**Background**

People who read, draw or do fine work at a desk need a strong light that they can put exactly where they look and that stays there. The product is a jointed desk lamp that stands free on its own base. It is for dry rooms at home and in offices. The maker builds light fittings and will make 20,000 lamps a year.

**Goals**

- Light the desk from straight above, anywhere from 250 to 700 mm from the base's centre, with the shade's mouth 250 to 400 mm above the desk.
- Turn all the way round on the base, and roll the shade through at least 270°.
- Move with one hand, with 2 to 8 N at the head, and stay where it is left in every position.
- Stand safely in every position. A push straight down that lowers the head must not lift the base.
- Let the user change the bulb without tools.

**Constraints**

- Base: at most 220 mm across. Shade's mouth: at most 130 mm across.
- Mass: at most 5 kg without any separate power supply.
- Bulb: a standard 12 V, 20 W halogen capsule with a GY6.35 cap (pins 6.35 mm apart). The user must be shielded from its ultraviolet light and from fragments.
- Outlet: 120 V, NEMA 1-15. Nothing within reach may carry mains voltage, and a short circuit anywhere on the lamp must do no lasting harm.
- No cord may hang along the arm or loop across its joints. The arm may lose at most 0.6 V.
- A rough push of 12 N on the head, at the end of any joint's travel, must do no damage.
- The maker's injection moulds open in a straight line, without slides. Lamps are assembled by hand with simple jigs.

---

## Reach sets the arms

With the shade pointing straight down, its axis lies 71 mm beyond the wrist and its mouth 85 mm below. The shoulder is 60 mm above the desk, and the lower arm leans forward to 55° at most. Two 400 mm arms then reach 697 mm with the mouth at 250 mm, which is too short. Arms of 470 and 460 mm reach 787 mm there. With the lower arm 45° back, the shade comes in to 195 mm.

At full reach the head and neck (0.22 kg) and the arm load the shoulder with about 2.6 N·m. The elbow carries 0.22 × 9.81 × 0.53 + 0.09 × 9.81 × 0.23 = 1.35 N·m.

## What holds the arm up, and what feeds the bulb

| Choice | Option | Result |
|---|---|---|
| Balance | Friction alone | The shoulder must slip at about 3.5 N·m; pushing the arm back at wrist height takes (3.5 + 2.6) / 0.385 = 16 N. Too stiff. |
| | Counterweight 150 mm behind the elbow | 1.35 / (9.81 × 0.15) = 0.92 kg; the lamp weighs 5.8 kg. Too heavy. |
| | Spring from lower arm to elbow | Relieves the elbow, but gives the shoulder nothing. |
| | **One spring from shoulder housing to elbow housing** | Relieves both joints. |
| Current | Leads inside tubes | They must leave the tubes and loop at each joint, which the brief forbids. |
| | **The arm's rods as conductors** | Twin rods, one pole on each side, at 12 V. |
| Ballast | Concrete, 0.54 dm³ | The lamp weighs 2.3 kg and rights itself with 2.5 N·m, under the arm's 2.6. It falls. |
| | **Cast iron, same room** | 3.9 kg; the lamp weighs 4.9 kg. |

## One spring for two joints

The spring runs from a horn on the shoulder, 48 mm from its axis, to a tail on the elbow, 27.5 mm from its axis. A short hook wire joins it to the tail. The elbow housing grips the upper rods in grooves, so pulling the tail lifts the upper arm.

The spring has 235 coils of 1.2 mm wire, 7 mm outside. It is stretched from 311 to 400 mm at 0.46 N/mm: 41 N. With the lower arm leaning back and the upper arm near level, its lever at the elbow is 26 mm. That gives 1.08 N·m and leaves about 0.3 for friction.

At full reach it pulls 38 N, 43 mm behind the shoulder's axis: 1.63 of the 2.58 N·m. The elbow then keeps 0.9 N·m, and 1.1 when wide open, where the lever is still 5 mm.

## Joints that clamp, slip and conduct

Each rod ends in a steel eye that turns against a brass ring. An M4 axle with a cap nut at each end squeezes the stack. With 330 N, a friction coefficient of 0.35 and a mean radius of 6.4 mm, two sides slip at 2 × 0.35 × 330 × 0.0064 = 1.5 N·m. The wrist is set to 145 N and slips at 0.65 N·m.

Three disc springs in series sit in each outer eye. They are pressed in by 0.57 mm a side in the arms, so 0.05 mm of wear or creep costs under a tenth of the force.

Plastic spigots keep the eyes off the axles, and phenolic washers insulate the nuts. The housings' rims reach over the eyes, and the rods meet the rims' ends: 80° of travel at the shoulder, 105° at the elbow, 120° at the wrist.

The rods are 6 mm tube, with walls of 1.5 mm in the lower arm and 0.8 mm in the upper. A 7 mm tube would be stronger, but its 7.1 mm socket would leave at most 0.7 mm of metal above and below it in an eye 8.5 mm high; four taller eyes would widen the elbow by about 4 mm.

## Turning on the base and at the neck

A 9.9 mm shaft turns in the post's 10 mm bore, 40 mm long. The play lets the head nod about 2 mm at 0.8 m. An O-ring brakes the swivel, and an E-clip under the post lets the lamp be carried by its arm.

At the neck another O-ring holds the shade's roll. A screw tip runs in a groove and meets a lug after 150° each way, before the leads twist far.

## Air round the reflector, glass under the bulb

The capsule sits in a bright reflector, closed by 2 mm UV-stop glass. A wire clip holds the glass and is pinched out by hand. Air rises through the gap of about 11 mm round the reflector and leaves by six holes in the crown. How hot the shade gets is to be tested.

## Materials and processes at 20,000 a year

| Piece | Material | Process and what it asks |
|---|---|---|
| Base cover | Steel DC01, 0.8 mm | One draw; inner corner radius of three thicknesses |
| Weight | Cast iron | Sand cast; draft, round corners, machined hub and nut seat |
| Pad | Felt | Steel-rule die; plain rings |
| Post | Steel 11SMnPb30 | Turned from bar, chromed |
| Collar | Aluminium 6061-T6 | Turned from bar; thread relief |
| Swivel shaft | Steel C10C | Headed, grooves rolled; shallow grooves |
| Six housing halves | PA6-GF30 | Moulded; one flat parting, draft, walls near 2 mm |
| Cap nuts | PA6-GF30 | Moulded over brass inserts |
| Rods | Steel S355 tube | Sawn square, brazed, nickel-plated |
| Eyes | Steel C10C | Cold formed; socket drilled for a 0.05 mm brazing gap |
| Contact rings, washers | Brass C260 | Stamped; reliefs at the tab's bend |
| Bracket | Galvanised steel DX51D | Progressive die; holes clear of the bend |
| Shade | Aluminium 3003-H14, 1 mm | Drawn in stages; widens to the mouth |
| Reflector | Aluminium 1050-H14, 0.5 mm | Drawn, bright-anodised |
| Spring | Spring steel | Coiled, zinc-plated |
| Hook wire, clip | Stainless 301 | Wire former |

Bought: axles, disc springs, insulating washers, inserts, pins, O-rings, E-clip, screws, nuts and lock washers, switch, lamp holder, capsule, glass, cord, and a 40 VA plug-in transformer with a self-resetting cut-out.

## Building it round the wires

1. Braze the eyes to the rods in a jig, then plate them.
2. Solder the leads to the contact rings and seat these in the shoulder and wrist halves.
3. Screw the shoulder shut round shaft and cord, and the wrist round switch and leads.
4. Close the elbow round the hook wire. Add rods, axles, discs and cap nuts, then the spring and its pin.
5. Fit collar and bracket to the shade, and this to the neck. Join the leads to the holder; add reflector, capsule, glass and clip.
6. Bolt post, cover and weight together and glue on the pad. Lower the arm in and push on the E-clip.

## Check against the brief

| Target | Verdict |
|---|---|
| Light from 250 to 700 mm | Met: 195 to 787 mm at the worst height |
| Full turn; roll of 270° | Met: no stop; 300° |
| Stays where left | To be tested, also with oily faces: by calculation it holds everywhere above the desk down to a friction coefficient of 0.29, as the arm stretched up and right back leaves the shoulder 1.72 − 0.51 = 1.21 N·m to hold. Oiled metal has less friction than that, so the faces must be degreased and kept dry. The grip of the roll's O-ring isn't calculated yet |
| 2 to 8 N at the head | Missed in part: pushing the arm back at full reach takes (1.5 + 0.95) / 0.385 = 6.4 N with the upper arm level, but (1.5 + 0.86) / 0.275 = 8.6 N with the mouth at 250 mm, and lowering the head there takes only about 0.7 to 2 N, and swivelling the arm less than 1 N. A shoulder set for 2 N would slip at 0.95 + 2 × 0.8 = 2.55 N·m and take (2.55 + 0.95) / 0.385 = 9.1 N to push back even with the upper arm level, so the buyer must be asked whether the lighter touch and the stiffer push will do |
| Stands in every position | Met: 4.9 × 9.81 × 0.11 = 5.3 N·m against 2.6 |
| Lowering never lifts the base | To be tested: at full reach with the upper arm level, the elbow slips at 1.1 N and the base lifts at 3.9 N. With the upper arm more than about 40° down and the shade near the desk, a straight push could rock a 200 mm base under a lamp of 4.5 kg, so the base measures 220 mm and the lamp weighs 4.9 kg. The recess under the weight is 100 mm wide, as one of 42 mm, enough for the nut, would bring the lamp to 5.4 kg. With the upper arm 50° down, the arm's weight pulls with 2.2 N·m and the spring outlifts it at the elbow by 0.3: the base then lifts at (4.9 × 9.81 × 0.11 − 2.2) / (0.64 − 0.11) = 5.8 N and the elbow slips at (1.5 + 0.3) / 0.37 = 4.9 N, which must be tested, since more friction would use up the gap |
| Bulb changed without tools | Met: pinch the clip, take out the glass, pull the capsule |
| Base 220 mm, mouth 130 mm | Mouth met: 118 mm. Base not yet: it is drawn at 220 mm, with nothing to spare for tolerance and paint, so cover and pad must be drawn slightly smaller |
| 5 kg | To be checked: 4.9 kg as drawn, so the first castings must be weighed |
| GY6.35 capsule, shielded | Met for the cap and ultraviolet light: matching holder, UV-stop glass. Whether the clip holds the glass when a capsule bursts is to be tested |
| No mains within reach; shorts harmless | Met in layout: 12 V beyond the transformer; cut-out to be tested |
| No hanging cord | Met: the cord ends in the shoulder |
| 0.6 V lost | To be tested: the rods lose 0.04 V, which leaves about 40 mΩ for each of eight contacts |
| 12 N at the stops | Missed in part: see below |
| 20,000 a year; moulds without slides | Met: each half has one flat parting |

Standing free, the stretched lamp tips before it is harmed. If someone holds the base down, 12 N at 0.96 m plus 0.9 N·m of weight gives 12.4 N·m. With walls of 0.8 mm that would be 12.4 N·m over 2 × 15.1 mm³ = 410 MPa in the lower rods, above their 355, and about 10 N would be the limit. The lower rods are therefore 6 × 1.5 mm tube, which adds 0.06 kg and brings them to 12.5 / (2 × 19.9 mm³) = 314 MPa. On the shade's far rim, 1.03 m out, the push makes that 13.3 / (2 × 19.9 mm³) = 334 MPa if both rods share it equally; how they do share it must be worked out before release.

The shoulder's 1.7 mm rims also take some 570 N each, which is untested. They must be thickened until they pass the 12 N push in a test. That widens the shoulder, so new places for the peg and the clamp screws beside it have to be worked out too. The model below still has the thin rims, and can't be released until they are changed. The stops of elbow, wrist and roll have yet to be calculated for 12 N, and then pushed too.

The swivel has no stop, so repeated turns can wind the cord round the base. A stop that still allows a full turn must be added. The melt fronts of the shoulder halves meet near the cord clamp, so the first mouldings need a trial with tight screws.

design.py (build123d, millimetres) builds the pieces and their assembly, and ends with product, the parts list, where each made piece names the folder of its shop programs. Its other words: bodies: what moves as one, the first standing still; joins: how the copies of a body hold; joints: a tree, each at 0 in the pose drawn; after: joints that move first; holds_by: the pair that keeps a setting, or hand, or load; stops: copies that meet at the end of a range; springs: their two ends; cables: drawn only; order: each copy with the way it comes from, and how far; show: about six seconds of the product at work; slack: loose by nature, but captive; beside: lies by the product; yearly: how many are made in a year; spec: the ratings, loads, sizes and flows of such a product. Part 1 of 2:

FILE: design.py
"""Articulated 12 V halogen desk lamp. The rods carry the current; one long spring relieves both arms, and friction joints hold the rest."""
from math import atan2, cos, degrees, radians, sin, tan

from build123d import *


LOWER_ANGLE, UPPER_ANGLE, NECK_ANGLE = 123.5, -4, -12
# Travel: where each arm's rods point, seen from the housing whose rim stops them
SHOULDER_SWING, ELBOW_SWING, WRIST_SWING = (55, 135), (-140, -35), (138, 258)
ROLL, THROW = 150, 12  # the shade's roll and the toggle's throw, to each side

# Base
BASE_D, BASE_H, EDGE_H, COVER_T, COVER_R, COVER_FLAT_D = 220, 25.5, 16.5, 0.8, 3.2, 30
PAD_T = 2  # the weight and the skirt's cut edge both stand on the felt
WEIGHT_D, WEIGHT_RIM_Z, WEIGHT_TOP_Z, HUB_D, HUB_TOP_D, HUB_STOCK, RECESS_D, RECESS_Z = 215, 14.5, 23.2, 38, 24, 1.5, 100, 14  # the wide recess keeps the lamp under 5 kg
NUT_SEAT_D, NUT_SEAT_Z, POST_HOLE_D, LOCK_T = 32, 15.5, 14.5, 1
POST_D, POST_TOP = 18, 47
POST_FOOT, POST_THREAD, POST_THREAD_L, FINE_PITCH, SWIVEL_D, SWIVEL_MOUTH_D = 6.5, 14, 11, 1, 10, 11
SHAFT_D, SHAFT_L, SHAFT_TOP, CRADLE_Y, CRADLE_T = 9.9, 63, 6, 4.2, 1.8
ECLIP_D, ECLIP_SEAT_D, ECLIP_T, ECLIP_Z = 16, 8, 1, 5.2  # DIN 6799; under the post's foot it keeps the arm in the base
DRAG_SEAT_D, DRAG_CORD, DRAG_GROOVE_W, DRAG_Z = 8, 1.2, 1.6, 16  # an O-ring on the shaft brakes the swivel
SHAFT_GROOVES = (ECLIP_SEAT_D, ECLIP_Z - 0.05, ECLIP_T + 0.05), (DRAG_SEAT_D, DRAG_Z - DRAG_GROOVE_W / 2, DRAG_GROOVE_W)
SHOULDER_Z = 60

# Arms and friction joints; widths run outward from the lamp's middle plane
LOWER_L, UPPER_L, ROD_D, LOWER_WALL, UPPER_WALL = 470, 460, 6, 1.5, 0.8
EYE_D, EYE_H, ROD_Z = 17, 8.5, 4.6
EYE_CUP_D, EYE_FLOOR, EYE_BORE = 10.2, 1.5, 8
ROD_HOLE_D, ROD_START, ROD_VENT_D = 6.1, 5.7, 3  # the rod bottoms in its socket, which keeps the braze out of the cup
RING_D, RING_T, TAB_W, TAB_X, TAB_L, TAB_RELIEF, TAB_HOLE_D, TAB_HOLE_Z, TAB_SLOT_L = 16.6, 0.8, 4, 7.3, 5.5, 1, 1.6, 3.5, 2.6
BARREL_D, WRIST_BARREL_D, POCKET_D, DRAFT = 21.5, 20.6, 17.4, 0.6
SPIGOT_D, SPIGOT_GAP, AXLE_HOLE_D, BOSS_D, WALL, ROD_GROOVE_W, ROD_GROOVE_GAP = 7.7, 0.4, 4.3, 8, 2, 6.2, 0.3
CAP_D, CAP_H, CAP_FLANGE = 15.5, 9, 3.5
CAP_BODY_D, CAP_KEY, CAP_KEY_DEPTH, INSERT_D, INSERT_WAIST_D, INSERT_L = 9.8, 6, 2, 5.5, 5, 6
# Three disc springs in series under each cap nut, drawn as set: 330 N in shoulder and elbow, 145 N in the wrist.
# Dry brass on nickel (0.35) then slips at 1.5 and 0.65 N m; 0.05 of creep a side takes under a tenth of that.
DISCS, DISC_D, DISC_BORE, DISC_H, ARM_DISC_T, WRIST_DISC_T = 3, 10, 5.2, 0.56, 0.5, 0.4  # 0.75 and 0.7 high when free
FIBRE_D, FIBRE_BORE, FIBRE_T = 9, 4.3, 0.8  # insulates the insert from the live discs
WRIST_FACE = 7.3
UPPER_EYE = WRIST_FACE + RING_T
SHOULDER_FACE = UPPER_EYE + EYE_H
LOWER_EYE = SHOULDER_FACE + RING_T
CAP_SEAT = EYE_FLOOR + DISCS * DISC_H + FIBRE_T
AXLE_D, LONG_AXLE, SHORT_AXLE = 4, 53, 34

# Balance spring and its anchors
HORN_L, HORN_ANGLE, HORN_HALF, HORN_FRONT, HORN_BACK = 48, 115, 6, 7.5, 8.5
FORK_HALF, FORK_ROOT, HOOK_BOSS_D, HOOK_SLOT, PIN_BORE = 3.8, 41, 6, 1, 2.4
TAIL_L, TAIL_ANGLE, TAIL_HALF, TAIL_ROOT, LUG_R, PIN_D = 27.5, 205, 4, 9.5, 4, 3
NOSE_L, NOSE_TOP, NOSE_BOTTOM = 19, 4.5, 8
SPRING_D, SPRING_L = 7, 400
SPRING_WIRE, SPRING_COILS, SPRING_FREE = 1.2, 235, 311  # wound open, so without initial tension; it pulls with 41 N as fitted
HOOK_WIRE, HOOK_R, HOOK_KINK, HOOK_LOOP = 1.5, 3, 60, 270
HOOK_PLAY = HOOK_R - (HOOK_WIRE + PIN_D) / 2
HOOK_LEAD = 2 * HOOK_R * sin(radians(HOOK_KINK))
CORD_D, CORD_BOSS_D, CORD_BOSS_L = 4.5, 8, 19
CORD_RIBS = (12, 16)  # they pinch the cord

# Two pegs locate each pair of halves. Screws from the rear shut the shoulder on its cord, and the neck; the tail's pin holds the elbow.
PEG_D, PEG_L, PEG_HOLE_D, PEG_BOSS_D = 1.9, 2.5, 2, 4
HORN_PEG, LUG_PEG, NOSE_PEG, TAIL_PEG, NECK_PEG = 31, (-10, -6), 15, 11.7, (8.6, 7)
CLAMP_LUG_W, CLAMP_HALF, CLAMP_SCREWS, NECK_SCREW = 7, 6.5, [(-14, 5.5), (-14, -5.5)], (21.5, -6)
TAPPER_D, TAPPER_L, TAPPER_HEAD_D, TAPPER_SEAT, PILOT_D = 2.2, 8, 4.2, 3.2, 1.8

# Neck and switch, measured along the neck from the wrist's axis
NECK_D, NECK_L, SWITCH_X = 19, 25, 17
NECK_PIN_D, NECK_END, LEAD_HOLE_D, ORING_X, ORING_SEAT_D, GROOVE_D, GROOVE_W, LUG_HALF = 13.7, 37.6, 6.5, 28.5, 11.5, 9.4, 3.6, 1.5
SWITCH_BODY, SWITCH_IN, SWITCH_OUT, BUSH_D, BUSH_H = (8.2, 5.2, 7.5), 7, 10, 5, 12
SWITCH_NUT_D, SWITCH_NUT_H, LEVER_L, LEVER_Z, TERMINAL_X, TERMINAL_L = 9.5, 8, 13.5, 10.5, 2.5, 3
COLLAR_D, COLLAR_L, SCREW_X = 20.5, 15.5, 34
COLLAR_BORE, COLLAR_DEPTH, NIPPLE_D, NIPPLE_L, RELIEF_D, RELIEF_W, NIPPLE_HOLE_D = 14, 13, 10, 9.5, 8.6, 1.5, 10.2
COLLAR_LOCK_T = 0.9

# Shade: radius and height above the mouth
MOUTH, FLANK, BELLY, THROAT, CROWN, CROWN_R, SHADE_T = (59, 0), (55.2, 20), (49, 41), (20, 85), (18.5, 113), 10, 1
SEAT, SEAT_TILT = (37.7, 62), 34  # a small flat under the collar
VENT_D, VENT_CIRCLE_R, VENTS = 3, 5.5, 6
BRACKET_T, BRACKET_W, BRACKET_RISE, BRACKET_END, BRACKET_R, CLINCH_HOLE_D = 1, 16, 12, 12, 1, 4.2
HOLDER_D, HOLDER_H, HOLDER_SCREWS, SCREW_HOLE_D = 17, 10, 12, 3.4
LAMP_PINS, LAMP_PIN_D, LAMP_PIN_L = 6.35, 1.25, 7.5  # GY6.35 cap
REFLECTOR_T, REFLECTOR_TOP_R, REFLECTOR_MID, REFLECTOR_LIP, REFLECTOR_R, REFLECTOR_H = 0.5, 15, (30, -19), (37, -42), 43.5, 51
PIN_SLOT_L, PIN_SLOT_W, GLASS_D, GLASS_T = 11.5, 4.5, 84, 2
CLIP_D, CLIP_SIDE, CLIP_R, CLIP_GAP, CLIP_EAR, SLOT_L, SLOT_W = 1.5, 68, 6, 24, 9, 14, 2.2
BRACKET_Z = SEAT[1] - (SHADE_T + BRACKET_T) * sin(radians(SEAT_TILT)) + BRACKET_RISE * cos(radians(SEAT_TILT))
CLIP_BOW, CLIP_PRELOAD, CLIP_RISE = 1, 0.2, 0.2  # the sides' bow, its spring on the glass, and their rise where they cross the slots
CLIP_Z = REFLECTOR_LIP[1] - REFLECTOR_T - GLASS_T - CLIP_D / 2 - CLIP_BOW + CLIP_PRELOAD
SLOT_Z = CLIP_Z + CLIP_RISE + (SLOT_W - CLIP_D) / 2
SUPPLY, PLUG_D, PLUG_L, PLUG_PIN_D, PLUG_PIN_L = (78, 58, 48), 12, 18, 5.5, 9.5  # barrel plug 5.5 x 2.1

UP, DOWN = (Align.CENTER, Align.CENTER, Align.MIN), (Align.CENTER, Align.CENTER, Align.MAX)
CUT = Mode.SUBTRACT


def polar(r, angle):
    return r * cos(radians(angle)), r * sin(radians(angle))


def corners(sketch, *points):
    return [sketch.vertices().sort_by_distance((*p, 0))[0] for p in points]


def cover_form(inset):
    """The solid inside the base cover's outer skin, or inset from it."""
    r, flat = BASE_D / 2 - inset, COVER_FLAT_D / 2
    with BuildPart() as form:
        with BuildSketch(Plane.XZ) as half:
            with BuildLine():
                Polyline((r, EDGE_H - inset), (r, 0), (0, 0), (0, BASE_H - inset), (flat, BASE_H - inset))
                TangentArc((flat, BASE_H - inset), (r, EDGE_H - inset), tangent=(1, 0))
            make_face()
            fillet(corners(half, (r, EDGE_H)), COVER_R - inset)
        revolve()
    return form.part


def make_base_cover():
    with BuildPart() as cover:
        add(cover_form(0))
        add(cover_form(COVER_T), mode=CUT)
        split(bisect_by=Plane.XY.offset(PAD_T))
        Hole(POST_HOLE_D / 2)
    return cover.part


def weight_casting():
    """As cast, with stock on the hub's top. It fills the cover's dome."""
    r, recess, top = WEIGHT_D / 2, RECESS_D / 2, BASE_H - COVER_T + HUB_STOCK
    rounded = [(recess - 1, RECESS_Z), (recess, PAD_T), (r - 0.5, PAD_T), (HUB_D / 2, WEIGHT_TOP_Z)]
    with BuildPart() as casting:
        with BuildSketch(Plane.XZ) as half:
            with BuildLine():
                Polyline(rounded[3], (HUB_TOP_D / 2, top), (0, top), (0, RECESS_Z), *rounded[:3], (r, WEIGHT_RIM_Z))
                TangentArc(rounded[3], (r, WEIGHT_RIM_Z), tangent=(1, 0))
            make_face()
            fillet(corners(half, *rounded), 2.5)
        revolve()
    return casting.part


def make_weight():
    with BuildPart() as weight:
        add(weight_casting())
        split(bisect_by=Plane.XY.offset(BASE_H - COVER_T), keep=Keep.BOTTOM)
        Cylinder(NUT_SEAT_D / 2, NUT_SEAT_Z, align=UP, mode=CUT)
        Hole(POST_HOLE_D / 2)
    return weight.part


def make_pad():
    """Open in the middle, so that a socket reaches the post's nut."""
    return washer(BASE_D, RECESS_D, PAD_T)


def make_post():
    with BuildPart() as post:
        Cylinder(POST_D / 2, POST_TOP - BASE_H, align=UP)
        Cylinder(POST_THREAD / 2, BASE_H - POST_FOOT, align=DOWN)
        ends = post.edges().filter_by(GeomType.CIRCLE).sort_by(Axis.Z)
        chamfer(ends[0], 0.7)
        chamfer(post.edges().filter_by(GeomType.CIRCLE).sort_by(Axis.Z)[-1], 0.4)
        with Locations((0, 0, POST_TOP - BASE_H)):
            CounterSinkHole(SWIVEL_D / 2, SWIVEL_MOUTH_D / 2, counter_sink_angle=60)
    return post.part


def make_swivel_shaft():
    """The origin is on the cross hole, through which the shoulder's axle passes."""
    with BuildPart() as shaft:
        with Locations((0, 0, SHAFT_TOP)):
            Cylinder(SHAFT_D / 2, SHAFT_L, align=DOWN)
        chamfer(shaft.edges().filter_by(GeomType.CIRCLE), 0.5)
        for d, z, width in SHAFT_GROOVES:
            add(Pos(0, 0, z - SHOULDER_Z) * washer(SHAFT_D + 1, d, width), mode=CUT)
        with Locations(Plane.XZ):
            Hole(AXLE_HOLE_D / 2)
    return shaft.part


def barrel(rim, d=BARREL_D):
    with BuildPart() as body:
        with BuildSketch():
            Circle(d / 2)
        extrude(amount=rim, taper=DRAFT)
    return body.part


def hollow(face, d=BARREL_D):
    with BuildPart() as room:
        with BuildSketch():
            Circle(d / 2 - WALL)
        extrude(amount=face - WALL, taper=DRAFT)
        fillet(room.edges().sort_by(Axis.Z)[-1], 0.6)
    return room.part


def boss(face):
    """Runs round the axle, and with the barrel's wall carries the floor on which the eyes bear."""
    with BuildPart() as sleeve:
        with BuildSketch():
            Circle(BOSS_D / 2)
        extrude(amount=face, taper=-DRAFT)
    return sleeve.part


def eye_pocket(face, eye, swing):
    """Room for the eyes round a spigot, the axle's hole, and the window whose ends stop the rod of the eye at that height."""
    with BuildPart() as pocket:
        with BuildSketch(Plane.XY.offset(face)):
            Circle(POCKET_D / 2)
        extrude(amount=eye - face + EYE_H + 1, taper=-DRAFT)
        with BuildSketch(Plane.XY.offset(eye)):
            Polygon((0, 0), *[polar(40, a) for a in (swing[0], sum(swing) / 2, swing[1])], align=None)
            offset(amount=ROD_D / 2, kind=Kind.INTERSECTION)
        extrude(amount=EYE_H + 1, taper=-DRAFT)
        with BuildSketch(Plane.XY.offset(eye + EYE_FLOOR - SPIGOT_GAP)):
            Circle(SPIGOT_D / 2)
        extrude(amount=face - eye - EYE_FLOOR, taper=-DRAFT, mode=CUT)
        with BuildSketch():
            Circle(AXLE_HOLE_D / 2)
        extrude(amount=eye + EYE_H, taper=-DRAFT)
    return pocket.part


def tab_slot(face, angle):
    """Keys the contact ring by its tab, and passes the lead that is soldered to the tab's inner face."""
    with BuildPart() as slot:
        with Locations(Rot(0, 0, angle) * Pos(TAB_X + 0.2 - TAB_SLOT_L / 2, 0, face)):
            Box(TAB_SLOT_L, TAB_W + 0.1, WALL + 0.5, align=DOWN)
    return slot.part


def front_half(half, pegs, screws=()):
    """Blind holes for the pegs and screws."""
    with BuildPart() as front:
        add(half)
        with Locations(pegs):
            Cylinder(PEG_HOLE_D / 2, PEG_L + 0.5, align=UP, mode=CUT)
        for place in screws:
            with Locations(place):
                Cylinder(PILOT_D / 2, TAPPER_L - TAPPER_SEAT + 0.6, align=UP, mode=CUT)
    return front.part


def rear_half(half, pegs, screws=()):
    """The other hand, with the pegs and the screws' counterbores."""
    with BuildPart() as rear:
        add(half)
        with Locations(pegs):
            Cylinder(PEG_D / 2, PEG_L, align=DOWN)
        chamfer(rear.edges().group_by(Axis.Z)[0], 0.3)
        for place in screws:
            with Locations((*place, CLAMP_HALF)):
                CounterBoreHole(TAPPER_D / 2 + 0.1, TAPPER_HEAD_D / 2 + 0.2, CLAMP_HALF - TAPPER_SEAT)
    return mirror(rear.part, Plane.XZ)


def shoulder_room():
    """What the core forms: the hollows, the shaft's seats, the cord's way with its two ribs, and the fork for the spring."""
    with BuildPart() as room:
        add(hollow(SHOULDER_FACE))
        add(boss(SHOULDER_FACE), mode=CUT)
        with BuildSketch(Plane.XY.offset(SHOULDER_FACE)):  # a rib cradles the shaft's top
            with Locations((0, CRADLE_Y)):
                Rectangle(BARREL_D, CRADLE_T)
        extrude(amount=-SHOULDER_FACE, taper=DRAFT, mode=CUT)
        with BuildSketch(Rot(0, 0, HORN_ANGLE)):
            Polygon((0, WALL - HORN_FRONT), (FORK_ROOT - WALL, -2.8), (FORK_ROOT - WALL, HORN_BACK - WALL), (0, HORN_BACK - WALL), align=None)
            Circle(BARREL_D / 2, mode=CUT)
            with Locations((HORN_PEG, 0)):  # a rib carries the peg
                Rectangle(PEG_BOSS_D, 26, mode=CUT)
            with Locations((FORK_ROOT + 8, 0)):
                Rectangle(16, 26)
        extrude(amount=FORK_HALF, taper=1)
        with Locations((*polar(HORN_L, HORN_ANGLE), HOOK_SLOT)):  # a boss round the pin centres the spring's hook
            Cylinder(HOOK_BOSS_D / 2, FORK_HALF, align=UP, mode=CUT)
        with Locations(Rot(-90, 0, 0) * Pos(0, 0, SHAFT_TOP)):
            Cylinder(SHAFT_D / 2, 22, align=DOWN)
        with Locations(Rot(0, -90, 0)):
            Cylinder(CORD_D / 2, CORD_BOSS_L + 2, align=UP)
            with Locations([(0, 0, z) for z in CORD_RIBS]):
                Torus(CORD_D / 2 + 0.4, 0.8, mode=CUT)
            with Locations((0, 0, CORD_BOSS_L)):  # a flared mouth eases the cord's bend
                Cone(CORD_D / 2 - 0.2, CORD_D / 2 + 0.7, 2, align=DOWN)
        split(bisect_by=Plane.XY)
    return room.part


def shoulder_half():
    outline = [(0, -HORN_FRONT), (HORN_L + LUG_R, -LUG_R), (HORN_L + LUG_R, 3), (HORN_L - 5, HORN_BACK), (0, HORN_BACK)]
    with BuildPart() as half:
        add(barrel(LOWER_EYE + EYE_H))
        with BuildSketch(Rot(0, 0, HORN_ANGLE)) as horn:
            Polygon(*outline, align=None)
            fillet(corners(horn, *outline[1:4]), LUG_R)
        extrude(amount=HORN_HALF, taper=1)
        with BuildSketch():
            for x, y in CLAMP_SCREWS:
                SlotCenterPoint((x / 2, y), (x, y), CLAMP_LUG_W)
        extrude(amount=CLAMP_HALF, taper=1)
        with Locations(Rot(90, 0, 0)):
            Cylinder(POST_D / 2, SHOULDER_Z - POST_TOP, align=UP)
        with Locations(Rot(0, -90, 0)):
            Cylinder(CORD_BOSS_D / 2, CORD_BOSS_L, align=UP)
        split(bisect_by=Plane.XY)
        add([shoulder_room(), eye_pocket(SHOULDER_FACE, LOWER_EYE, SHOULDER_SWING), tab_slot(SHOULDER_FACE, 180)], mode=CUT)
        with Locations(polar(HORN_L, HORN_ANGLE)):
            Hole(PIN_D / 2)
    return half.part


def elbow_room():
    """What the core forms: the hollows of barrel and nose, and the slot for the hook wire."""
    with BuildPart() as room:
        add(hollow(UPPER_EYE))
        with BuildSketch():
            Polygon((2.5, -8.2), (NOSE_L - WALL, WALL - NOSE_BOTTOM - 0.4), (NOSE_L - WALL, NOSE_TOP - WALL + 0.6), (3, 8), align=None)
            with Locations((NOSE_PEG + 2, 0)):  # a rib carries the peg
                SlotCenterToCenter(4, PEG_BOSS_D, mode=CUT)
        extrude(amount=UPPER_EYE - WALL, taper=1)
        add(boss(UPPER_EYE), mode=CUT)
        with BuildSketch():  # cores out the nose's lower cheek
            with Locations((11.5, -5.6)):
                SlotOverall(5, 2.2)
        extrude(amount=UPPER_EYE + ROD_Z, taper=1)
        with BuildSketch(Rot(0, 0, TAIL_ANGLE)):
            with Locations((TAIL_L - 3, 0)):
                Rectangle(20, 22)
        extrude(amount=HOOK_SLOT, taper=1)
    return room.part


def elbow_half():
    """The upper rod lies in the nose's groove, so that the tail lifts the upper arm; the groove's lower cheek stops the fold."""
    rim = LOWER_EYE + EYE_H
    with BuildPart() as half:
        add(barrel(rim))
        with BuildSketch() as nose:
            Polygon((2.5, -10.3), (NOSE_L, -NOSE_BOTTOM), (NOSE_L, NOSE_TOP), (3.5, 10), align=None)
            fillet(nose.vertices().group_by(Axis.X)[-1], 0.8)
        extrude(amount=rim, taper=DRAFT)
        with BuildSketch(Rot(0, 0, TAIL_ANGLE)):
            Polygon((0, -TAIL_ROOT), (TAIL_L + 0.8, 0.1 - LUG_R), (TAIL_L + 0.8, LUG_R - 0.1), (0, TAIL_ROOT), align=None)
            with Locations((TAIL_L, 0)):
                Circle(LUG_R)
        extrude(amount=TAIL_HALF, taper=1)
        with BuildSketch(Plane.YZ.offset(POCKET_D / 2 - 1)):
            with BuildLine():
                z, r, flare = UPPER_EYE + ROD_Z - ROD_GROOVE_GAP, ROD_GROOVE_W / 2, 0.15
                Polyline((-r, z), (-r - flare, rim + 1), (r + flare, rim + 1), (r, z))
                ThreePointArc((r, z), (0, z - r), (-r, z))
            make_face()
        extrude(amount=NOSE_L, mode=CUT)
        add([elbow_room(), eye_pocket(UPPER_EYE, LOWER_EYE, ELBOW_SWING)], mode=CUT)
        with Locations(polar(TAIL_L, TAIL_ANGLE)):
            Hole(PIN_D / 2)
    return half.part

def wrist_room():
    """What the core forms: the hollow, the switch's room with its flat and hole, and the way of the leads."""
    with BuildPart() as room:
        with BuildSketch(Plane.YZ.offset(POCKET_D / 2 + WALL)):
            Circle(NECK_D / 2 - WALL)
            split(bisect_by=Plane.YZ.offset(SWITCH_IN), keep=Keep.BOTTOM)
        extrude(amount=NECK_L - POCKET_D / 2 - 2 * WALL)
        add(hollow(WRIST_FACE, WRIST_BARREL_D))
        with Locations(Rot(0, 90, 0)):
            Cylinder(WRIST_FACE - WALL - 0.2, SWITCH_X, align=UP)
            Cylinder(LEAD_HOLE_D / 2, NECK_END + 2, align=UP)
        add(boss(WRIST_FACE), mode=CUT)
        with Locations(NECK_SCREW):  # the screw's boss, narrow beside the switch's terminals
            Cone(2.3, 4.5, 8, align=UP, mode=CUT)
        with Locations((SWITCH_X, SWITCH_IN - 2, SWITCH_BODY[1] / 2)):  # a rib keeps the switch from turning
            Box(6, 4.2, 5, align=UP, mode=CUT)
        with Locations(Pos(SWITCH_X, 0) * Rot(-90, 0, 0)):
            Cylinder(BUSH_D / 2 + 0.1, SWITCH_OUT + 2, align=UP)
        split(bisect_by=Plane.XY)
    return room.part

def wrist_half():
    pin = NECK_PIN_D / 2
    with BuildPart() as half:
        with BuildSketch():
            Polygon((0, 0), (NECK_END, 0), (NECK_END, pin - 0.5), (NECK_END - 0.5, pin), (NECK_L, pin), (NECK_L, NECK_D / 2), (0, NECK_D / 2), align=None)
            with Locations((ORING_X, ORING_SEAT_D / 2)):
                Rectangle(2, 2, align=(Align.CENTER, Align.MIN), mode=CUT)
            with Locations((SCREW_X, GROOVE_D / 2)):
                Rectangle(GROOVE_W, 3, align=(Align.CENTER, Align.MIN), mode=CUT)
        revolve(axis=Axis.X)
        with Locations((SCREW_X, pin - 0.2)):  # the lug that stops the roll
            Box(GROOVE_W + 1, 2.5, 2 * LUG_HALF, align=(Align.CENTER, Align.MAX, Align.CENTER))
        with Locations(Pos(SWITCH_X, 0) * Rot(-90, 0, 0)):
            Cylinder(SWITCH_NUT_D / 2 + 0.25, SWITCH_OUT, align=UP)
        add(barrel(UPPER_EYE + EYE_H, WRIST_BARREL_D))
        split(bisect_by=Plane.XY)
        add([wrist_room(), eye_pocket(WRIST_FACE, UPPER_EYE, WRIST_SWING), tab_slot(WRIST_FACE, 0)], mode=CUT)
    return half.part


SHOULDER_PEGS = [polar(HORN_PEG, HORN_ANGLE), LUG_PEG]
ELBOW_PEGS = [(NOSE_PEG, 0), polar(TAIL_PEG, TAIL_ANGLE)]
WRIST_PEGS = [(NECK_PEG[0], side * NECK_PEG[1]) for side in (-1, 1)]


def make_shoulder_front():
    return front_half(shoulder_half(), SHOULDER_PEGS, CLAMP_SCREWS)


def make_shoulder_rear():
    return rear_half(shoulder_half(), SHOULDER_PEGS, CLAMP_SCREWS)


def make_elbow_front():
    return front_half(elbow_half(), ELBOW_PEGS)


def make_elbow_rear():
    return rear_half(elbow_half(), ELBOW_PEGS)


def make_wrist_front():
    return front_half(wrist_half(), WRIST_PEGS, [NECK_SCREW])


def make_wrist_rear():
    return rear_half(wrist_half(), WRIST_PEGS, [NECK_SCREW])


def rod(pivots, wall):
    with BuildPart() as tube:
        with BuildSketch(Plane.YZ.offset(ROD_START)):
            Circle(ROD_D / 2)
            Circle(ROD_D / 2 - wall, mode=CUT)
        extrude(amount=pivots - 2 * ROD_START)
    return tube.part


def make_lower_rod():
    return rod(LOWER_L, LOWER_WALL)


def make_upper_rod():
    return rod(UPPER_L, UPPER_WALL)


def make_eye():
    with BuildPart() as eye:
        Cylinder(EYE_D / 2, EYE_H, align=UP)
        fillet(eye.edges().filter_by(GeomType.CIRCLE), 0.3)
        with Locations((0, 0, EYE_H)):
            CounterBoreHole(EYE_BORE / 2, EYE_CUP_D / 2, EYE_H - EYE_FLOOR)
        with Locations(Pos(EYE_D / 2, 0, ROD_Z) * Rot(0, 90, 0)):
            CounterBoreHole(ROD_VENT_D / 2, ROD_HOLE_D / 2, EYE_D / 2 - ROD_START, EYE_D / 2)
    return eye.part


def washer(outside, bore, thickness, align=UP):
    with BuildPart() as ring:
        Cylinder(outside / 2, thickness, align=align)
        Hole(bore / 2)
    return ring.part


def make_contact_washer():
    return washer(RING_D, EYE_BORE, RING_T)


def make_contact_ring():
    """A contact washer with a solder tab bent down into the housing."""
    root = TAB_X - 2 * RING_T
    with BuildPart() as ring:
        add(make_contact_washer())
        with Locations((root - RING_T / 2, 0)):
            Box(RING_D, TAB_W + 2 * TAB_RELIEF, RING_T, align=(Align.MIN, Align.CENTER, Align.MIN), mode=CUT)
        with BuildSketch(Plane.XZ) as tab:
            inside, outside = (TAB_X - RING_T, 0), (TAB_X, RING_T)
            Polygon((root - 0.5, 0), inside, (TAB_X - RING_T, -TAB_L), (TAB_X, -TAB_L), outside, (root - 0.5, RING_T), align=None)
            fillet(corners(tab, outside), 2 * RING_T)
            fillet(corners(tab, inside), RING_T)
        extrude(amount=TAB_W / 2, both=True)
        with Locations(Plane.YZ * Pos(0, -TAB_HOLE_Z)):
            Hole(TAB_HOLE_D / 2)
    return ring.part


def make_cap_nut():
    with BuildPart() as cap:
        with BuildSketch():
            Circle(CAP_BODY_D / 2)
        extrude(amount=CAP_H - CAP_FLANGE, taper=-1)
        with Locations((0, 0, CAP_H)):
            Cylinder(CAP_D / 2, CAP_FLANGE, align=DOWN)
        fillet(cap.edges().sort_by(Axis.Z)[-1], 0.6)
        add(make_insert(), mode=CUT)
        Cylinder(AXLE_D / 2, INSERT_L, align=UP, mode=CUT)
        with BuildSketch(Plane.XY.offset(CAP_H)):  # socket for the key that sets the friction
            RegularPolygon(CAP_KEY / 2 + 0.05, 6, major_radius=False)
        extrude(amount=-CAP_KEY_DEPTH, mode=CUT)
    return cap.part


def make_spring():
    return washer(SPRING_D, SPRING_D - 2 * SPRING_WIRE, SPRING_L)


def hook_path(span):
    """Two eyes whose centres are span apart along x: the first lies in XY, the second in XZ."""
    with BuildLine() as eye:
        kink = JernArc((HOOK_LEAD, 0), (-1, 0), HOOK_R, HOOK_KINK)
        JernArc(kink @ 1, kink % 1, HOOK_R, -HOOK_LOOP)
    far = Pos(span, 0) * Rot(90, 0, 0) * Rot(0, 0, 180)
    return Wire([*eye.edges(), Edge.make_line((HOOK_LEAD, 0), (span - HOOK_LEAD, 0)), *[far * e for e in eye.edges()]])


def bent_wire(path, d):
    with BuildPart() as wire:
        with BuildSketch(Plane(path @ 0, z_dir=path % 0)):
            Circle(d / 2)
        sweep(path=path)
    return wire.part


def make_hook_wire():
    return bent_wire(hook_path(HOOK_SPAN), HOOK_WIRE)


def make_collar():
    """The origin is on the face that bears on the shade; the nipple is M10 x 1."""
    r, n = COLLAR_D / 2, NIPPLE_D / 2
    with BuildPart() as collar:
        with BuildSketch(Plane.XZ):
            Polygon((0, -COLLAR_L), (r - 0.4, -COLLAR_L), (r, 0.4 - COLLAR_L), (r, 0), (RELIEF_D / 2, 0), (RELIEF_D / 2, RELIEF_W), (n, RELIEF_W),
                    (n, NIPPLE_L - 0.7), (n - 0.7, NIPPLE_L), (0, NIPPLE_L), align=None)
        revolve()
        with Locations(Pos(0, 0, -COLLAR_L) * Rot(180, 0, 0)):
            CounterSinkHole(COLLAR_BORE / 2, COLLAR_BORE / 2 + 0.5, COLLAR_DEPTH, 60)
        Hole(LEAD_HOLE_D / 2)
        with Locations(Pos(0, 0, SCREW_X - NECK_L - COLLAR_L) * Rot(0, -90, 0)):
            Cylinder(1.5, COLLAR_D, align=UP, mode=CUT)
    return collar.part


# The flat on which the collar sits; its z points into the shade, its x toward the crown.
SEAT_PLACE = Pos(-SEAT[0], 0, SEAT[1]) * Rot(0, 90 + SEAT_TILT, 0) * Rot(0, 0, 180)


def shade_form(inset):
    """The solid inside the shade's outer skin, or inset from it."""
    with BuildPart() as form:
        with BuildSketch(Plane.XZ) as section:
            with BuildLine():
                flank = ThreePointArc(MOUTH, FLANK, BELLY)
                TangentArc(BELLY, THROAT, tangent=flank % 1)
                Polyline(THROAT, CROWN, (-5, CROWN[1]), (-5, -5), (MOUTH[0], -5), MOUTH)
            make_face()
            fillet(corners(section, CROWN), CROWN_R)
            fillet(corners(section, THROAT), 3)
            if inset:
                offset(amount=-inset)
            Rectangle(200, 200, align=(Align.MIN, Align.MIN), mode=Mode.INTERSECT)
            # plain three-point arcs, so that the seat is cut alike into both skins
            make_face([Edge.make_three_point_arc(e @ 0, e @ 0.5, e @ 1) if e.geom_type == GeomType.CIRCLE else e for e in section.edges()], mode=Mode.REPLACE)
        revolve()
        with Locations(SEAT_PLACE * Pos(0, 0, inset)):
            Box(60, 60, 10, align=DOWN, mode=CUT)
    return form.part


def make_shade():
    with BuildPart() as shade:
        add(shade_form(0))
        add(shade_form(SHADE_T), mode=CUT)
        with Locations(SEAT_PLACE):
            Cylinder(NIPPLE_HOLE_D / 2, 6, mode=CUT)
        with Locations((0, 0, CROWN[1])), PolarLocations(VENT_CIRCLE_R, VENTS):
            Hole(VENT_D / 2, 2)
    return shade.part


# The bracket's inner corner, on its underside
BRACKET_X = -SEAT[0] + (SHADE_T + BRACKET_T) * cos(radians(SEAT_TILT)) + BRACKET_RISE * sin(radians(SEAT_TILT))


def make_bracket():
    """The origin is on the shade's axis, on the face that carries the lamp holder."""
    slope, t = 90 - SEAT_TILT, BRACKET_T
    leg = Pos(BRACKET_X, 0) * Rot(0, -slope, 0)
    with BuildPart() as bracket:
        with BuildSketch(Plane.XZ) as side:
            inside, outside = Vector(BRACKET_X, 0), Vector(BRACKET_X - t * tan(radians(slope / 2)), t)
            end = inside - Vector(polar(BRACKET_RISE, slope))
            Polygon((BRACKET_END, 0), (BRACKET_END, t), outside, end + Vector(polar(t, slope + 90)), end, inside, align=None)
            fillet(corners(side, (outside.X, t)), BRACKET_R + t)
            fillet(corners(side, (BRACKET_X, 0)), BRACKET_R)
        extrude(amount=BRACKET_W / 2, both=True)
        fillet(bracket.edges().filter_by(Axis.Z).group_by(Axis.X)[-1], 2)
        with Locations(leg * Pos(-BRACKET_RISE, 0)):
            Cylinder(BRACKET_W / 2, t, align=UP)
            Cylinder(NIPPLE_HOLE_D / 2, t, align=UP, mode=CUT)
        with GridLocations(HOLDER_SCREWS, 0, 2, 1):
            Hole(CLINCH_HOLE_D / 2)
    return bracket.part


def reflector_form(inset):
    """The solid inside the reflector's outer skin, or inset from it; the origin is on its flat top."""
    top, step, low = (REFLECTOR_TOP_R, 0), (REFLECTOR_R, REFLECTOR_LIP[1]), -REFLECTOR_H - 3
    with BuildPart() as form:
        with BuildSketch(Plane.XZ) as section:
            with BuildLine():
                ThreePointArc(top, REFLECTOR_MID, REFLECTOR_LIP)
                Polyline(REFLECTOR_LIP, step, (REFLECTOR_R, low), (-5, low), (-5, 0), top)
            make_face()
            fillet(corners(section, top), 3)
            fillet(corners(section, REFLECTOR_LIP), 1.5)
            fillet(corners(section, step), 2)
            if inset:
                offset(amount=-inset)
            split(bisect_by=Plane.YZ)
        revolve()
    return form.part


def make_reflector():
    with BuildPart() as reflector:
        add(reflector_form(0))
        add(reflector_form(REFLECTOR_T), mode=CUT)
        split(bisect_by=Plane.XY.offset(-REFLECTOR_H))
        with BuildSketch():
            SlotOverall(PIN_SLOT_L, PIN_SLOT_W, rotation=90)
        extrude(amount=-1, mode=CUT)
        with GridLocations(HOLDER_SCREWS, 0, 2, 1):
            Hole(SCREW_HOLE_D / 2, 1)
        for side in (Plane.YZ, Plane.XZ):  # four slots for the clip's corners
            with BuildSketch(side):
                with Locations((0, SLOT_Z)):
                    SlotOverall(SLOT_L, SLOT_W)
            extrude(amount=REFLECTOR_R + 1, both=True, mode=CUT)
    return reflector.part


def clip_corners():
    """An open square. Its corners lie in the reflector's slots, its sides bow up to the glass, and two ears stand off to be pinched."""
    a, g = CLIP_SIDE / 2, CLIP_GAP / 2
    stub = CLIP_BOW * (a - g) / a
    half = [(a - CLIP_EAR, g, stub - CLIP_EAR), (a, g, stub), (a, a, 0), (0, a, CLIP_BOW), (-a, a, 0)]
    return [*half, (-a, 0, CLIP_BOW), *[(x, -y, z) for x, y, z in half[::-1]]]


def make_shield_clip():
    with BuildLine() as path:
        FilletPolyline(clip_corners(), radius=CLIP_R)
    return bent_wire(path.wire(), CLIP_D)


# Bought parts

def axle(length):
    with BuildPart() as part:
        Cylinder(AXLE_D / 2, length, align=DOWN)
        chamfer(part.edges().filter_by(GeomType.CIRCLE), 0.4)
    return part.part


def screw(head_d, head_h, length):
    with BuildPart() as part:
        Cylinder(head_d / 2, head_h, align=UP)
        fillet(part.edges().sort_by(Axis.Z)[-1], 0.5)
        Cylinder(1.5, length, align=DOWN)
        chamfer(part.edges().sort_by(Axis.Z)[0], 0.35)
        with BuildSketch(Plane.XY.offset(head_h)):
            RegularPolygon(1.25, 6, major_radius=False)
        extrude(amount=-1.3, mode=CUT)
    return part.part


def make_housing_screw():
    with BuildPart() as part:
        Cylinder(TAPPER_HEAD_D / 2, 1.8, align=UP)
        fillet(part.edges().sort_by(Axis.Z)[-1], 0.8)
        Cylinder(TAPPER_D / 2, TAPPER_L, align=DOWN)
        chamfer(part.edges().sort_by(Axis.Z)[0], 0.9)
        with Locations((0, 0, 1.8)), PolarLocations(0, 2, angular_range=180):
            Box(2.2, 0.5, 1, align=DOWN, mode=CUT)
    return part.part


def make_insert():
    """Its two collars are knurled."""
    with BuildPart() as part:
        add(washer(INSERT_D, AXLE_D, INSERT_L))
        add(Pos(0, 0, INSERT_L / 3) * washer(INSERT_D, INSERT_WAIST_D, INSERT_L / 3), mode=CUT)
    return part.part


def make_shaft_clip():
    with BuildPart() as part:
        add(washer(ECLIP_D, ECLIP_SEAT_D, ECLIP_T))
        Box(ECLIP_D, ECLIP_SEAT_D - 1, ECLIP_T, align=(Align.MIN, Align.CENTER, Align.MIN), mode=CUT)
    return part.part


def o_ring(seat_d, cord):
    return Torus((seat_d + cord) / 2, cord / 2)


def nut(d, flats, height):
    with BuildPart() as part:
        with BuildSketch():
            RegularPolygon(flats / 2, 6, major_radius=False, rotation=30)
            Circle(d / 2, mode=CUT)
        extrude(amount=height)
    return part.part


def clinch_nut():
    with BuildPart() as part:
        Cylinder(3.15, 1.5, align=UP)
        Cylinder(CLINCH_HOLE_D / 2, 0.9, align=DOWN)
        Hole(1.5)
    return part.part


def disc_spring(t):
    with BuildPart() as part:
        with BuildSketch(Plane.XZ):
            Polygon((DISC_D / 2, 0), (DISC_D / 2, t), (DISC_BORE / 2, DISC_H), (DISC_BORE / 2, DISC_H - t), align=None)
        revolve()
    return part.part


def make_switch():
    """Body, bush and dress nut; the origin is on the body's top face."""
    with BuildPart() as switch:
        Box(*SWITCH_BODY, align=DOWN)
        with Locations((0, 0, SWITCH_OUT - SWITCH_IN)):
            Cylinder(SWITCH_NUT_D / 2, SWITCH_NUT_H, align=UP)
        fillet(switch.edges().sort_by(Axis.Z)[-1], 2)
        Cylinder(BUSH_D / 2, BUSH_H, align=UP)
        with Locations((0, 0, LEVER_Z)):
            Sphere(1.75, mode=CUT)
            Cone(1.2, 1.6, BUSH_H - LEVER_Z, align=UP, mode=CUT)
        with Locations((0, 0, -SWITCH_BODY[2])), GridLocations(2 * TERMINAL_X, 0, 2, 1):
            Box(0.6, 1.6, TERMINAL_L, align=DOWN)
    return switch.part


def make_switch_lever():
    with BuildPart() as lever:
        Sphere(1.7)
        Cone(1.1, 1.6, LEVER_L, align=UP)
        fillet(lever.edges().sort_by(Axis.Z)[-1], 1.2)
    return lever.part


def make_lamp_holder():
    """The origin is on the face that takes the capsule; a terminal stands out at each side."""
    with BuildPart() as holder:
        Cylinder(HOLDER_D / 2, HOLDER_H, align=UP)
        with Locations((0, 0, HOLDER_H / 2)):
            Box(3, HOLDER_D + 5, 0.8)
        with GridLocations(HOLDER_SCREWS, 0, 2, 1):
            Hole(SCREW_HOLE_D / 2)
        with GridLocations(0, LAMP_PINS, 1, 2):
            Cylinder(LAMP_PIN_D / 2, LAMP_PIN_L - 1, align=UP, mode=CUT)
    return holder.part


def make_bulb():
    with BuildPart() as bulb:
        with Locations((0, 0, -11)):
            Cylinder(5.5, 26.5, align=DOWN)
        fillet(bulb.edges().filter_by(GeomType.CIRCLE), 4.5)
        with Locations((0, 0, -1)):
            Box(3.5, 10.5, 14, align=DOWN)
            with GridLocations(0, LAMP_PINS, 1, 2):
                Cylinder(LAMP_PIN_D / 2, LAMP_PIN_L, align=UP)
    return bulb.part


def make_shield():
    with BuildPart() as glass:
        Cylinder(GLASS_D / 2, GLASS_T, align=DOWN)
        fillet(glass.edges().filter_by(GeomType.CIRCLE), 0.9)
    return glass.part


SOCKET_PLACE = Pos(SUPPLY[0] / 2, 0, PLUG_D / 2) * Rot(0, 90, 0)


def make_transformer():
    with BuildPart() as case:
        Box(*SUPPLY, align=UP)
        fillet(case.edges(), 2.5)
        with Locations((-12, 0, SUPPLY[2])), GridLocations(0, 12.7, 1, 2):  # NEMA 1-15 blades
            Box(6.35, 1.5, 16, align=UP)
        with Locations(SOCKET_PLACE):
            Hole(PLUG_PIN_D / 2, PLUG_PIN_L + 0.5)
    return case.part


def make_cord_plug():
    with BuildPart() as plug:
        Cylinder(PLUG_D / 2, PLUG_L, align=UP)
        chamfer(plug.edges().sort_by(Axis.Z)[-1], 2.5)
        Cylinder(PLUG_PIN_D / 2, PLUG_PIN_L, align=DOWN)
    return plug.part


# Places. In each joint's frame x and y lie in the arm's plane and z points to the viewer.
FLIP = Rot(180, 0, 0)
SIDES = (Location(), FLIP)
shoulder = Pos(0, 0, SHOULDER_Z) * Rot(90, 0, 0)
lower = shoulder * Rot(0, 0, LOWER_ANGLE)
lower_end = lower * Pos(LOWER_L, 0) * Rot(0, 0, 180)
elbow = lower * Pos(LOWER_L, 0) * Rot(0, 0, UPPER_ANGLE - LOWER_ANGLE)
upper_end = elbow * Pos(UPPER_L, 0) * Rot(0, 0, 180)
wrist = elbow * Pos(UPPER_L, 0) * Rot(0, 0, NECK_ANGLE - UPPER_ANGLE)
horn, tail = shoulder * Pos(*polar(HORN_L, HORN_ANGLE)), elbow * Pos(*polar(TAIL_L, TAIL_ANGLE))
pull = (tail.position - horn.position).normalized()
spring = Plane(horn.position - pull * (PIN_D + SPRING_WIRE) / 2, x_dir=pull.cross(Vector(0, 1, 0)), z_dir=pull).location
spring_top = spring * Pos(0, 0, SPRING_L)
HOOK_SPAN = round((tail.position - spring_top.position).length - HOOK_PLAY + SPRING_WIRE + HOOK_WIRE / 2 - HOOK_R, 1)
hook = Plane(tail.position - pull * HOOK_PLAY, x_dir=-pull, z_dir=(0, -1, 0)).location
along_neck = wrist * Rot(0, 90, 0) * Rot(0, 0, 90)
collar = along_neck * Pos(0, 0, NECK_L + COLLAR_L)
shade = collar * SEAT_PLACE.inverse()
holder = shade * Pos(0, 0, BRACKET_Z - HOLDER_H)
switch = wrist * Pos(SWITCH_X, SWITCH_IN) * Rot(-90, 0, 0)
lever = switch * Pos(0, 0, LEVER_Z)
transformer = Pos(-355, -262, 0) * Rot(0, 0, 50)
plug = transformer * SOCKET_PLACE
lower_eyes = [end * side * Pos(0, 0, LOWER_EYE) for end in (lower, lower_end) for side in SIDES]
upper_eyes = [end * side * Pos(0, 0, UPPER_EYE) for end in (elbow, upper_end) for side in SIDES]
outer_eyes = lower_eyes + upper_eyes[2:]
discs = [place * Pos(0, 0, EYE_FLOOR + (k + k % 2) * DISC_H) * SIDES[k % 2] for place in outer_eyes for k in range(DISCS)]
housing_screws = [*[shoulder * Pos(place) for place in CLAMP_SCREWS], wrist * Pos(NECK_SCREW)]
rings = [joint * side * Pos(0, 0, face) for joint, face in ((shoulder * Rot(0, 0, 180), SHOULDER_FACE), (wrist, WRIST_FACE)) for side in SIDES]

if __name__ == "__main__":
    eye, ring, cap, long_axle = make_eye(), make_contact_ring(), make_cap_nut(), axle(LONG_AXLE)
    assembly = Compound(children=[
        Location() * make_base_cover(),  # Base cover-1
        Location() * make_weight(),  # Weight-1
        Location() * make_pad(),  # Pad-1
        Pos(0, 0, BASE_H) * make_post(),  # Post-1

        Pos(0, 0, NUT_SEAT_Z) * FLIP * washer(24, 15, LOCK_T),  # Lock washer-1
        Pos(0, 0, NUT_SEAT_Z - LOCK_T) * FLIP * nut(POST_THREAD, 21, 7),  # Post nut-1
        Pos(0, 0, SHOULDER_Z) * make_swivel_shaft(),  # Swivel shaft-1
        Pos(0, 0, DRAG_Z) * o_ring(DRAG_SEAT_D, DRAG_CORD),  # Swivel ring-1
        Pos(0, 0, ECLIP_Z) * make_shaft_clip(),  # Shaft clip-1
        shoulder * make_shoulder_front(),  # Shoulder front-1
        shoulder * FLIP * make_shoulder_rear(),  # Shoulder rear-1
        elbow * make_elbow_front(),  # Elbow front-1
        elbow * FLIP * make_elbow_rear(),  # Elbow rear-1
        wrist * make_wrist_front(),  # Wrist front-1
        wrist * FLIP * make_wrist_rear(),  # Wrist rear-1
        *[place * Pos(0, 0, -TAPPER_SEAT) * FLIP * make_housing_screw() for place in housing_screws],  # Housing screw

        *[place * Pos(0, 0, ROD_Z) * make_lower_rod() for place in lower_eyes[:2]],  # Lower rod
        *[place * Pos(0, 0, ROD_Z) * make_upper_rod() for place in upper_eyes[:2]],  # Upper rod
        *[place * eye for place in outer_eyes + upper_eyes[:2]],  # Eye
        *[place * ring for place in rings],  # Contact ring
        *[elbow * side * Pos(0, 0, SHOULDER_FACE) * make_contact_washer() for side in SIDES],  # Contact washer
        *[joint * Pos(0, 0, LONG_AXLE / 2) * long_axle for joint in (shoulder, elbow)],  # Long axle
        wrist * Pos(0, 0, SHORT_AXLE / 2) * axle(SHORT_AXLE),  # Short axle-1
        *[place * disc_spring(ARM_DISC_T) for place in discs[:4 * DISCS]],  # Arm disc spring
        *[place * disc_spring(WRIST_DISC_T) for place in discs[4 * DISCS:]],  # Wrist disc spring
        *[place * Pos(0, 0, CAP_SEAT) * washer(FIBRE_D, FIBRE_BORE, FIBRE_T, DOWN) for place in outer_eyes],  # Fibre washer
        *[place * Pos(0, 0, CAP_SEAT) * cap for place in outer_eyes],  # Cap nut
        *[place * Pos(0, 0, CAP_SEAT) * make_insert() for place in outer_eyes],  # Insert
        horn * Pos(0, 0, -HORN_HALF) * washer(PIN_D, PIN_BORE, 2 * HORN_HALF),  # Horn pin-1
        tail * Pos(0, 0, -TAIL_HALF) * washer(PIN_D, PIN_BORE, 2 * TAIL_HALF),  # Tail pin-1
        spring * make_spring(),  # Spring-1
        hook * make_hook_wire(),  # Hook wire-1
        switch * make_switch(),  # Switch-1
        lever * Rot(0, THROW, 0) * make_switch_lever(),  # Switch lever-1
        along_neck * Pos(0, 0, ORING_X) * o_ring(ORING_SEAT_D, 1.5),  # Friction ring-1
        collar * make_collar(),  # Collar-1
        along_neck * Pos(-COLLAR_D / 2, 0, SCREW_X) * Rot(0, -90, 0) * screw(5.5, 3, 5),  # Collar screw-1
        shade * make_shade(),  # Shade-1
        shade * Pos(0, 0, BRACKET_Z) * make_bracket(),  # Bracket-1
        *[holder * Pos(x * HOLDER_SCREWS / 2, 0, HOLDER_H + BRACKET_T) * clinch_nut() for x in (-1, 1)],  # Clinch nut
        collar * Pos(0, 0, SHADE_T + BRACKET_T) * washer(18, 10.5, COLLAR_LOCK_T),  # Collar washer-1
        collar * Pos(0, 0, SHADE_T + BRACKET_T + COLLAR_LOCK_T) * nut(NIPPLE_D, 16, 5),  # Collar nut-1
        holder * make_lamp_holder(),  # Lamp holder-1
        holder * make_reflector(),  # Reflector-1
        *[holder * Pos(x * HOLDER_SCREWS / 2, 0, -REFLECTOR_T) * FLIP * screw(5.5, 3, 14) for x in (-1, 1)],  # Holder screw
        holder * make_bulb(),  # Bulb-1
        holder * Pos(0, 0, REFLECTOR_LIP[1] - REFLECTOR_T) * make_shield(),  # Shield-1
        holder * Pos(0, 0, CLIP_Z) * Rot(0, 0, 45) * make_shield_clip(),  # Shield clip-1
        transformer * make_transformer(),  # Transformer-1
        plug * make_cord_plug(),  # Cord plug-1
    ])


def at(place, x=0, y=0, z=0):
    return (place * Pos(x, y, z)).position


def way(place, x=0, y=0, z=0):
    return at(place, x, y, z) - place.position


def copies(name, *numbers):
    return [f"{name}-{n}" for n in numbers]


def made(name, material, finish, **words):
    return {name: {"folder": name.lower().replace(" ", "_"), "material": material, "finish": finish, **words}}


def put(names, direction, travel):
    return {"put": names, "from": direction, "travel": travel}


def both_sides(name, first, travel=40):
    """Copy first goes on from the front, the next one from the rear."""
    return [put([f"{name}-{first + k}"], side, travel) for k, side in enumerate((FRONT, REAR))]


def brazed(name, rod_copy, eyes, arm):
    return {"group": name, "steps": [{"put": [rod_copy]}, *[put([f"Eye-{n}"], way(arm, x), 10) for n, x in zip(eyes, (-1, 1))]]}


def tightened(axle_copy, disc, first_disc, first):
    """The axle goes through a joint, and disc springs, a fibre washer and a cap nut on each end."""
    stacks = [put([f"{disc}-{first_disc + k}"], (FRONT, REAR)[k // DISCS], 40) for k in range(2 * DISCS)]
    return [put([axle_copy], FRONT, 60), *stacks, *both_sides("Fibre washer", first), *[put([f"@cap {first + k}"], side, 20) for k, side in enumerate((FRONT, REAR))]]


def ringed(joint, first):
    """The lead is drawn out through the half's slot and soldered into the tab's hole, clear of the plastic; then the ring is seated."""
    return [{"group": f"{joint} {side}".lower(), "steps": [{"put": [f"{joint} {side}-1"]}, ring]} for side, ring in zip(("front", "rear"), both_sides("Contact ring", first))]


def arms(at_shoulder, at_elbow):
    arm = lower * Rot(0, 0, at_shoulder) * Pos(LOWER_L, 0) * Rot(0, 0, UPPER_ANGLE - LOWER_ANGLE + at_elbow)
    line = at(arm, *polar(TAIL_L, TAIL_ANGLE)) - horn.position
    swing = degrees(atan2(line.Z, line.X) - atan2(pull.Z, pull.X))
    return {"shoulder": at_shoulder, "elbow": at_elbow, "hook": round(swing - at_shoulder - at_elbow, 1)}


def lead(*through):
    return {"d": 1.5, "finish": "white silicone", "through": list(through)}


FRONT, REAR, ABOVE, BELOW = (0, -1, 0), (0, 1, 0), (0, 0, 1), (0, 0, -1)
SILVER, NYLON, SWITCH = "#b4b5b0 paint", "PA6-GF30", "sub-miniature toggle switch SPST 3 A with dress nut"
neck_way, mouth_way = way(wrist, 1), way(shade, z=-1)
tabs = [at(place, TAB_X - RING_T / 2, 0, -TAB_HOLE_Z) for place in rings]
terminals = [at(switch, x * TERMINAL_X, 0, 0.5 - SWITCH_BODY[2] - TERMINAL_L) for x in (-1, 1)]
into_shade = [[["neck", at(wrist, NECK_L, -1, side), neck_way], ["head", at(collar, 0, side, NIPPLE_L - 1), neck_way],
               ["head", at(holder, -REFLECTOR_TOP_R - 7, -side * 5, 2), way(holder, 1, -side * 0.6, 1)],
               ["head", at(holder, -1, -side * (HOLDER_D / 2 + 2), HOLDER_H / 2), way(holder, 1)]] for side in (-1, 1)]
ELBOW_PIVOT, WRIST_PIVOT = LOWER_ANGLE - 180 - UPPER_ANGLE, UPPER_ANGLE + 180 - NECK_ANGLE

product = {
    "name": "Articulated halogen desk lamp",
    "yearly": 20000,
    "pieces": {
        **made("Base cover", "steel DC01", SILVER),
        **made("Weight", "cast iron", "black paint"),
        **made("Pad", "felt", "black felt"),
        **made("Post", "free-cutting steel 11SMnPb30", "chrome"),
        **made("Swivel shaft", "cold-heading steel C10C", "zinc steel"),
        **{k: v for joint in ("Shoulder", "Elbow", "Wrist") for side in ("front", "rear") for k, v in made(f"{joint} {side}", NYLON, SILVER).items()},
        **made("Lower rod", "structural steel S355", "nickel"),
        **made("Upper rod", "structural steel S355", "nickel"),
        **made("Eye", "cold-heading steel C10C", "nickel"),
        **made("Contact ring", "brass C260", "brass"),
        **made("Contact washer", "brass C260", "brass"),
        **made("Cap nut", NYLON, "black plastic"),
        **made("Spring", "spring steel", "zinc steel"),
        **made("Hook wire", "stainless spring steel 301", "stainless steel"),
        **made("Collar", "aluminium 6061-T6", SILVER),
        **made("Shade", "aluminium 3003-H14", SILVER),
        **made("Bracket", "galvanised steel DX51D", "zinc steel"),
        **made("Reflector", "aluminium 1050-H14", "aluminium"),
        **made("Shield clip", "stainless spring steel 301", "stainless steel", flexible=True),
        "Collar washer": {"bought": "DIN6797 toothed lock washer M10", "material": "spring steel", "finish": "zinc steel"},
        "Lock washer": {"bought": "DIN6797 toothed lock washer M14", "material": "spring steel", "finish": "zinc steel"},
        "Post nut": {"bought": "ISO4035 M14x1"},
        "Swivel ring": {"bought": f"ORING {DRAG_SEAT_D}x{DRAG_CORD}", "material": "rubber NBR"},
        "Shaft clip": {"bought": f"DIN6799 {ECLIP_SEAT_D}"},
        "Housing screw": {"bought": f"TAPPING {TAPPER_D}x{TAPPER_L}"},
        # the axles and the collar screw have a locking patch on their threads
        "Long axle": {"bought": f"ROD M4x{LONG_AXLE}"},
        "Short axle": {"bought": f"ROD M4x{SHORT_AXLE}"},
        "Collar screw": {"bought": "ISO4762 M3x5", "finish": "blackened steel"},
        "Arm disc spring": {"bought": "disc spring DIN2093 10 x 5.2 x 0.5, 330 N", "material": "spring steel", "finish": "blackened steel"},
        "Wrist disc spring": {"bought": "disc spring DIN2093 10 x 5.2 x 0.4, 210 N", "material": "spring steel", "finish": "blackened steel"},
        "Fibre washer": {"bought": "insulating washer 4.3 x 9 x 0.8", "material": "phenolic laminate", "finish": "brown plastic"},
        "Insert": {"bought": f"DIN16903 knurled mould-in insert M4 x {INSERT_L}", "material": "brass C360", "finish": "brass",
                   "threads": [{"male": False, "d": AXLE_D, "pitch": 0.7, "from": (0, 0, 0), "to": (0, 0, INSERT_L)}]},
        "Horn pin": {"bought": "ISO13337 light slotted spring pin 3x12", "material": "spring steel", "finish": "blackened steel"},
        "Tail pin": {"bought": "ISO13337 light slotted spring pin 3x8", "material": "spring steel", "finish": "blackened steel"},
        "Switch": {"bought": SWITCH, "finish": "chrome", "grams": 5},
        "Switch lever": {"bought": SWITCH, "finish": "black plastic", "grams": 0.3},
        "Friction ring": {"bought": "ORING 11.5x1.5", "material": "silicone"},
        "Collar nut": {"bought": "ISO4035 M10x1"},
        "Lamp holder": {"bought": "ceramic lamp holder GY6.35", "material": "ceramic", "finish": "white ceramic", "grams": 9},
        "Clinch nut": {"bought": "CLINCH M3"},
        "Holder screw": {"bought": "ISO4762 M3x14"},
        "Bulb": {"bought": "halogen bulb GY6.35 12 V 20 W", "material": "glass", "finish": "clear", "grams": 3},
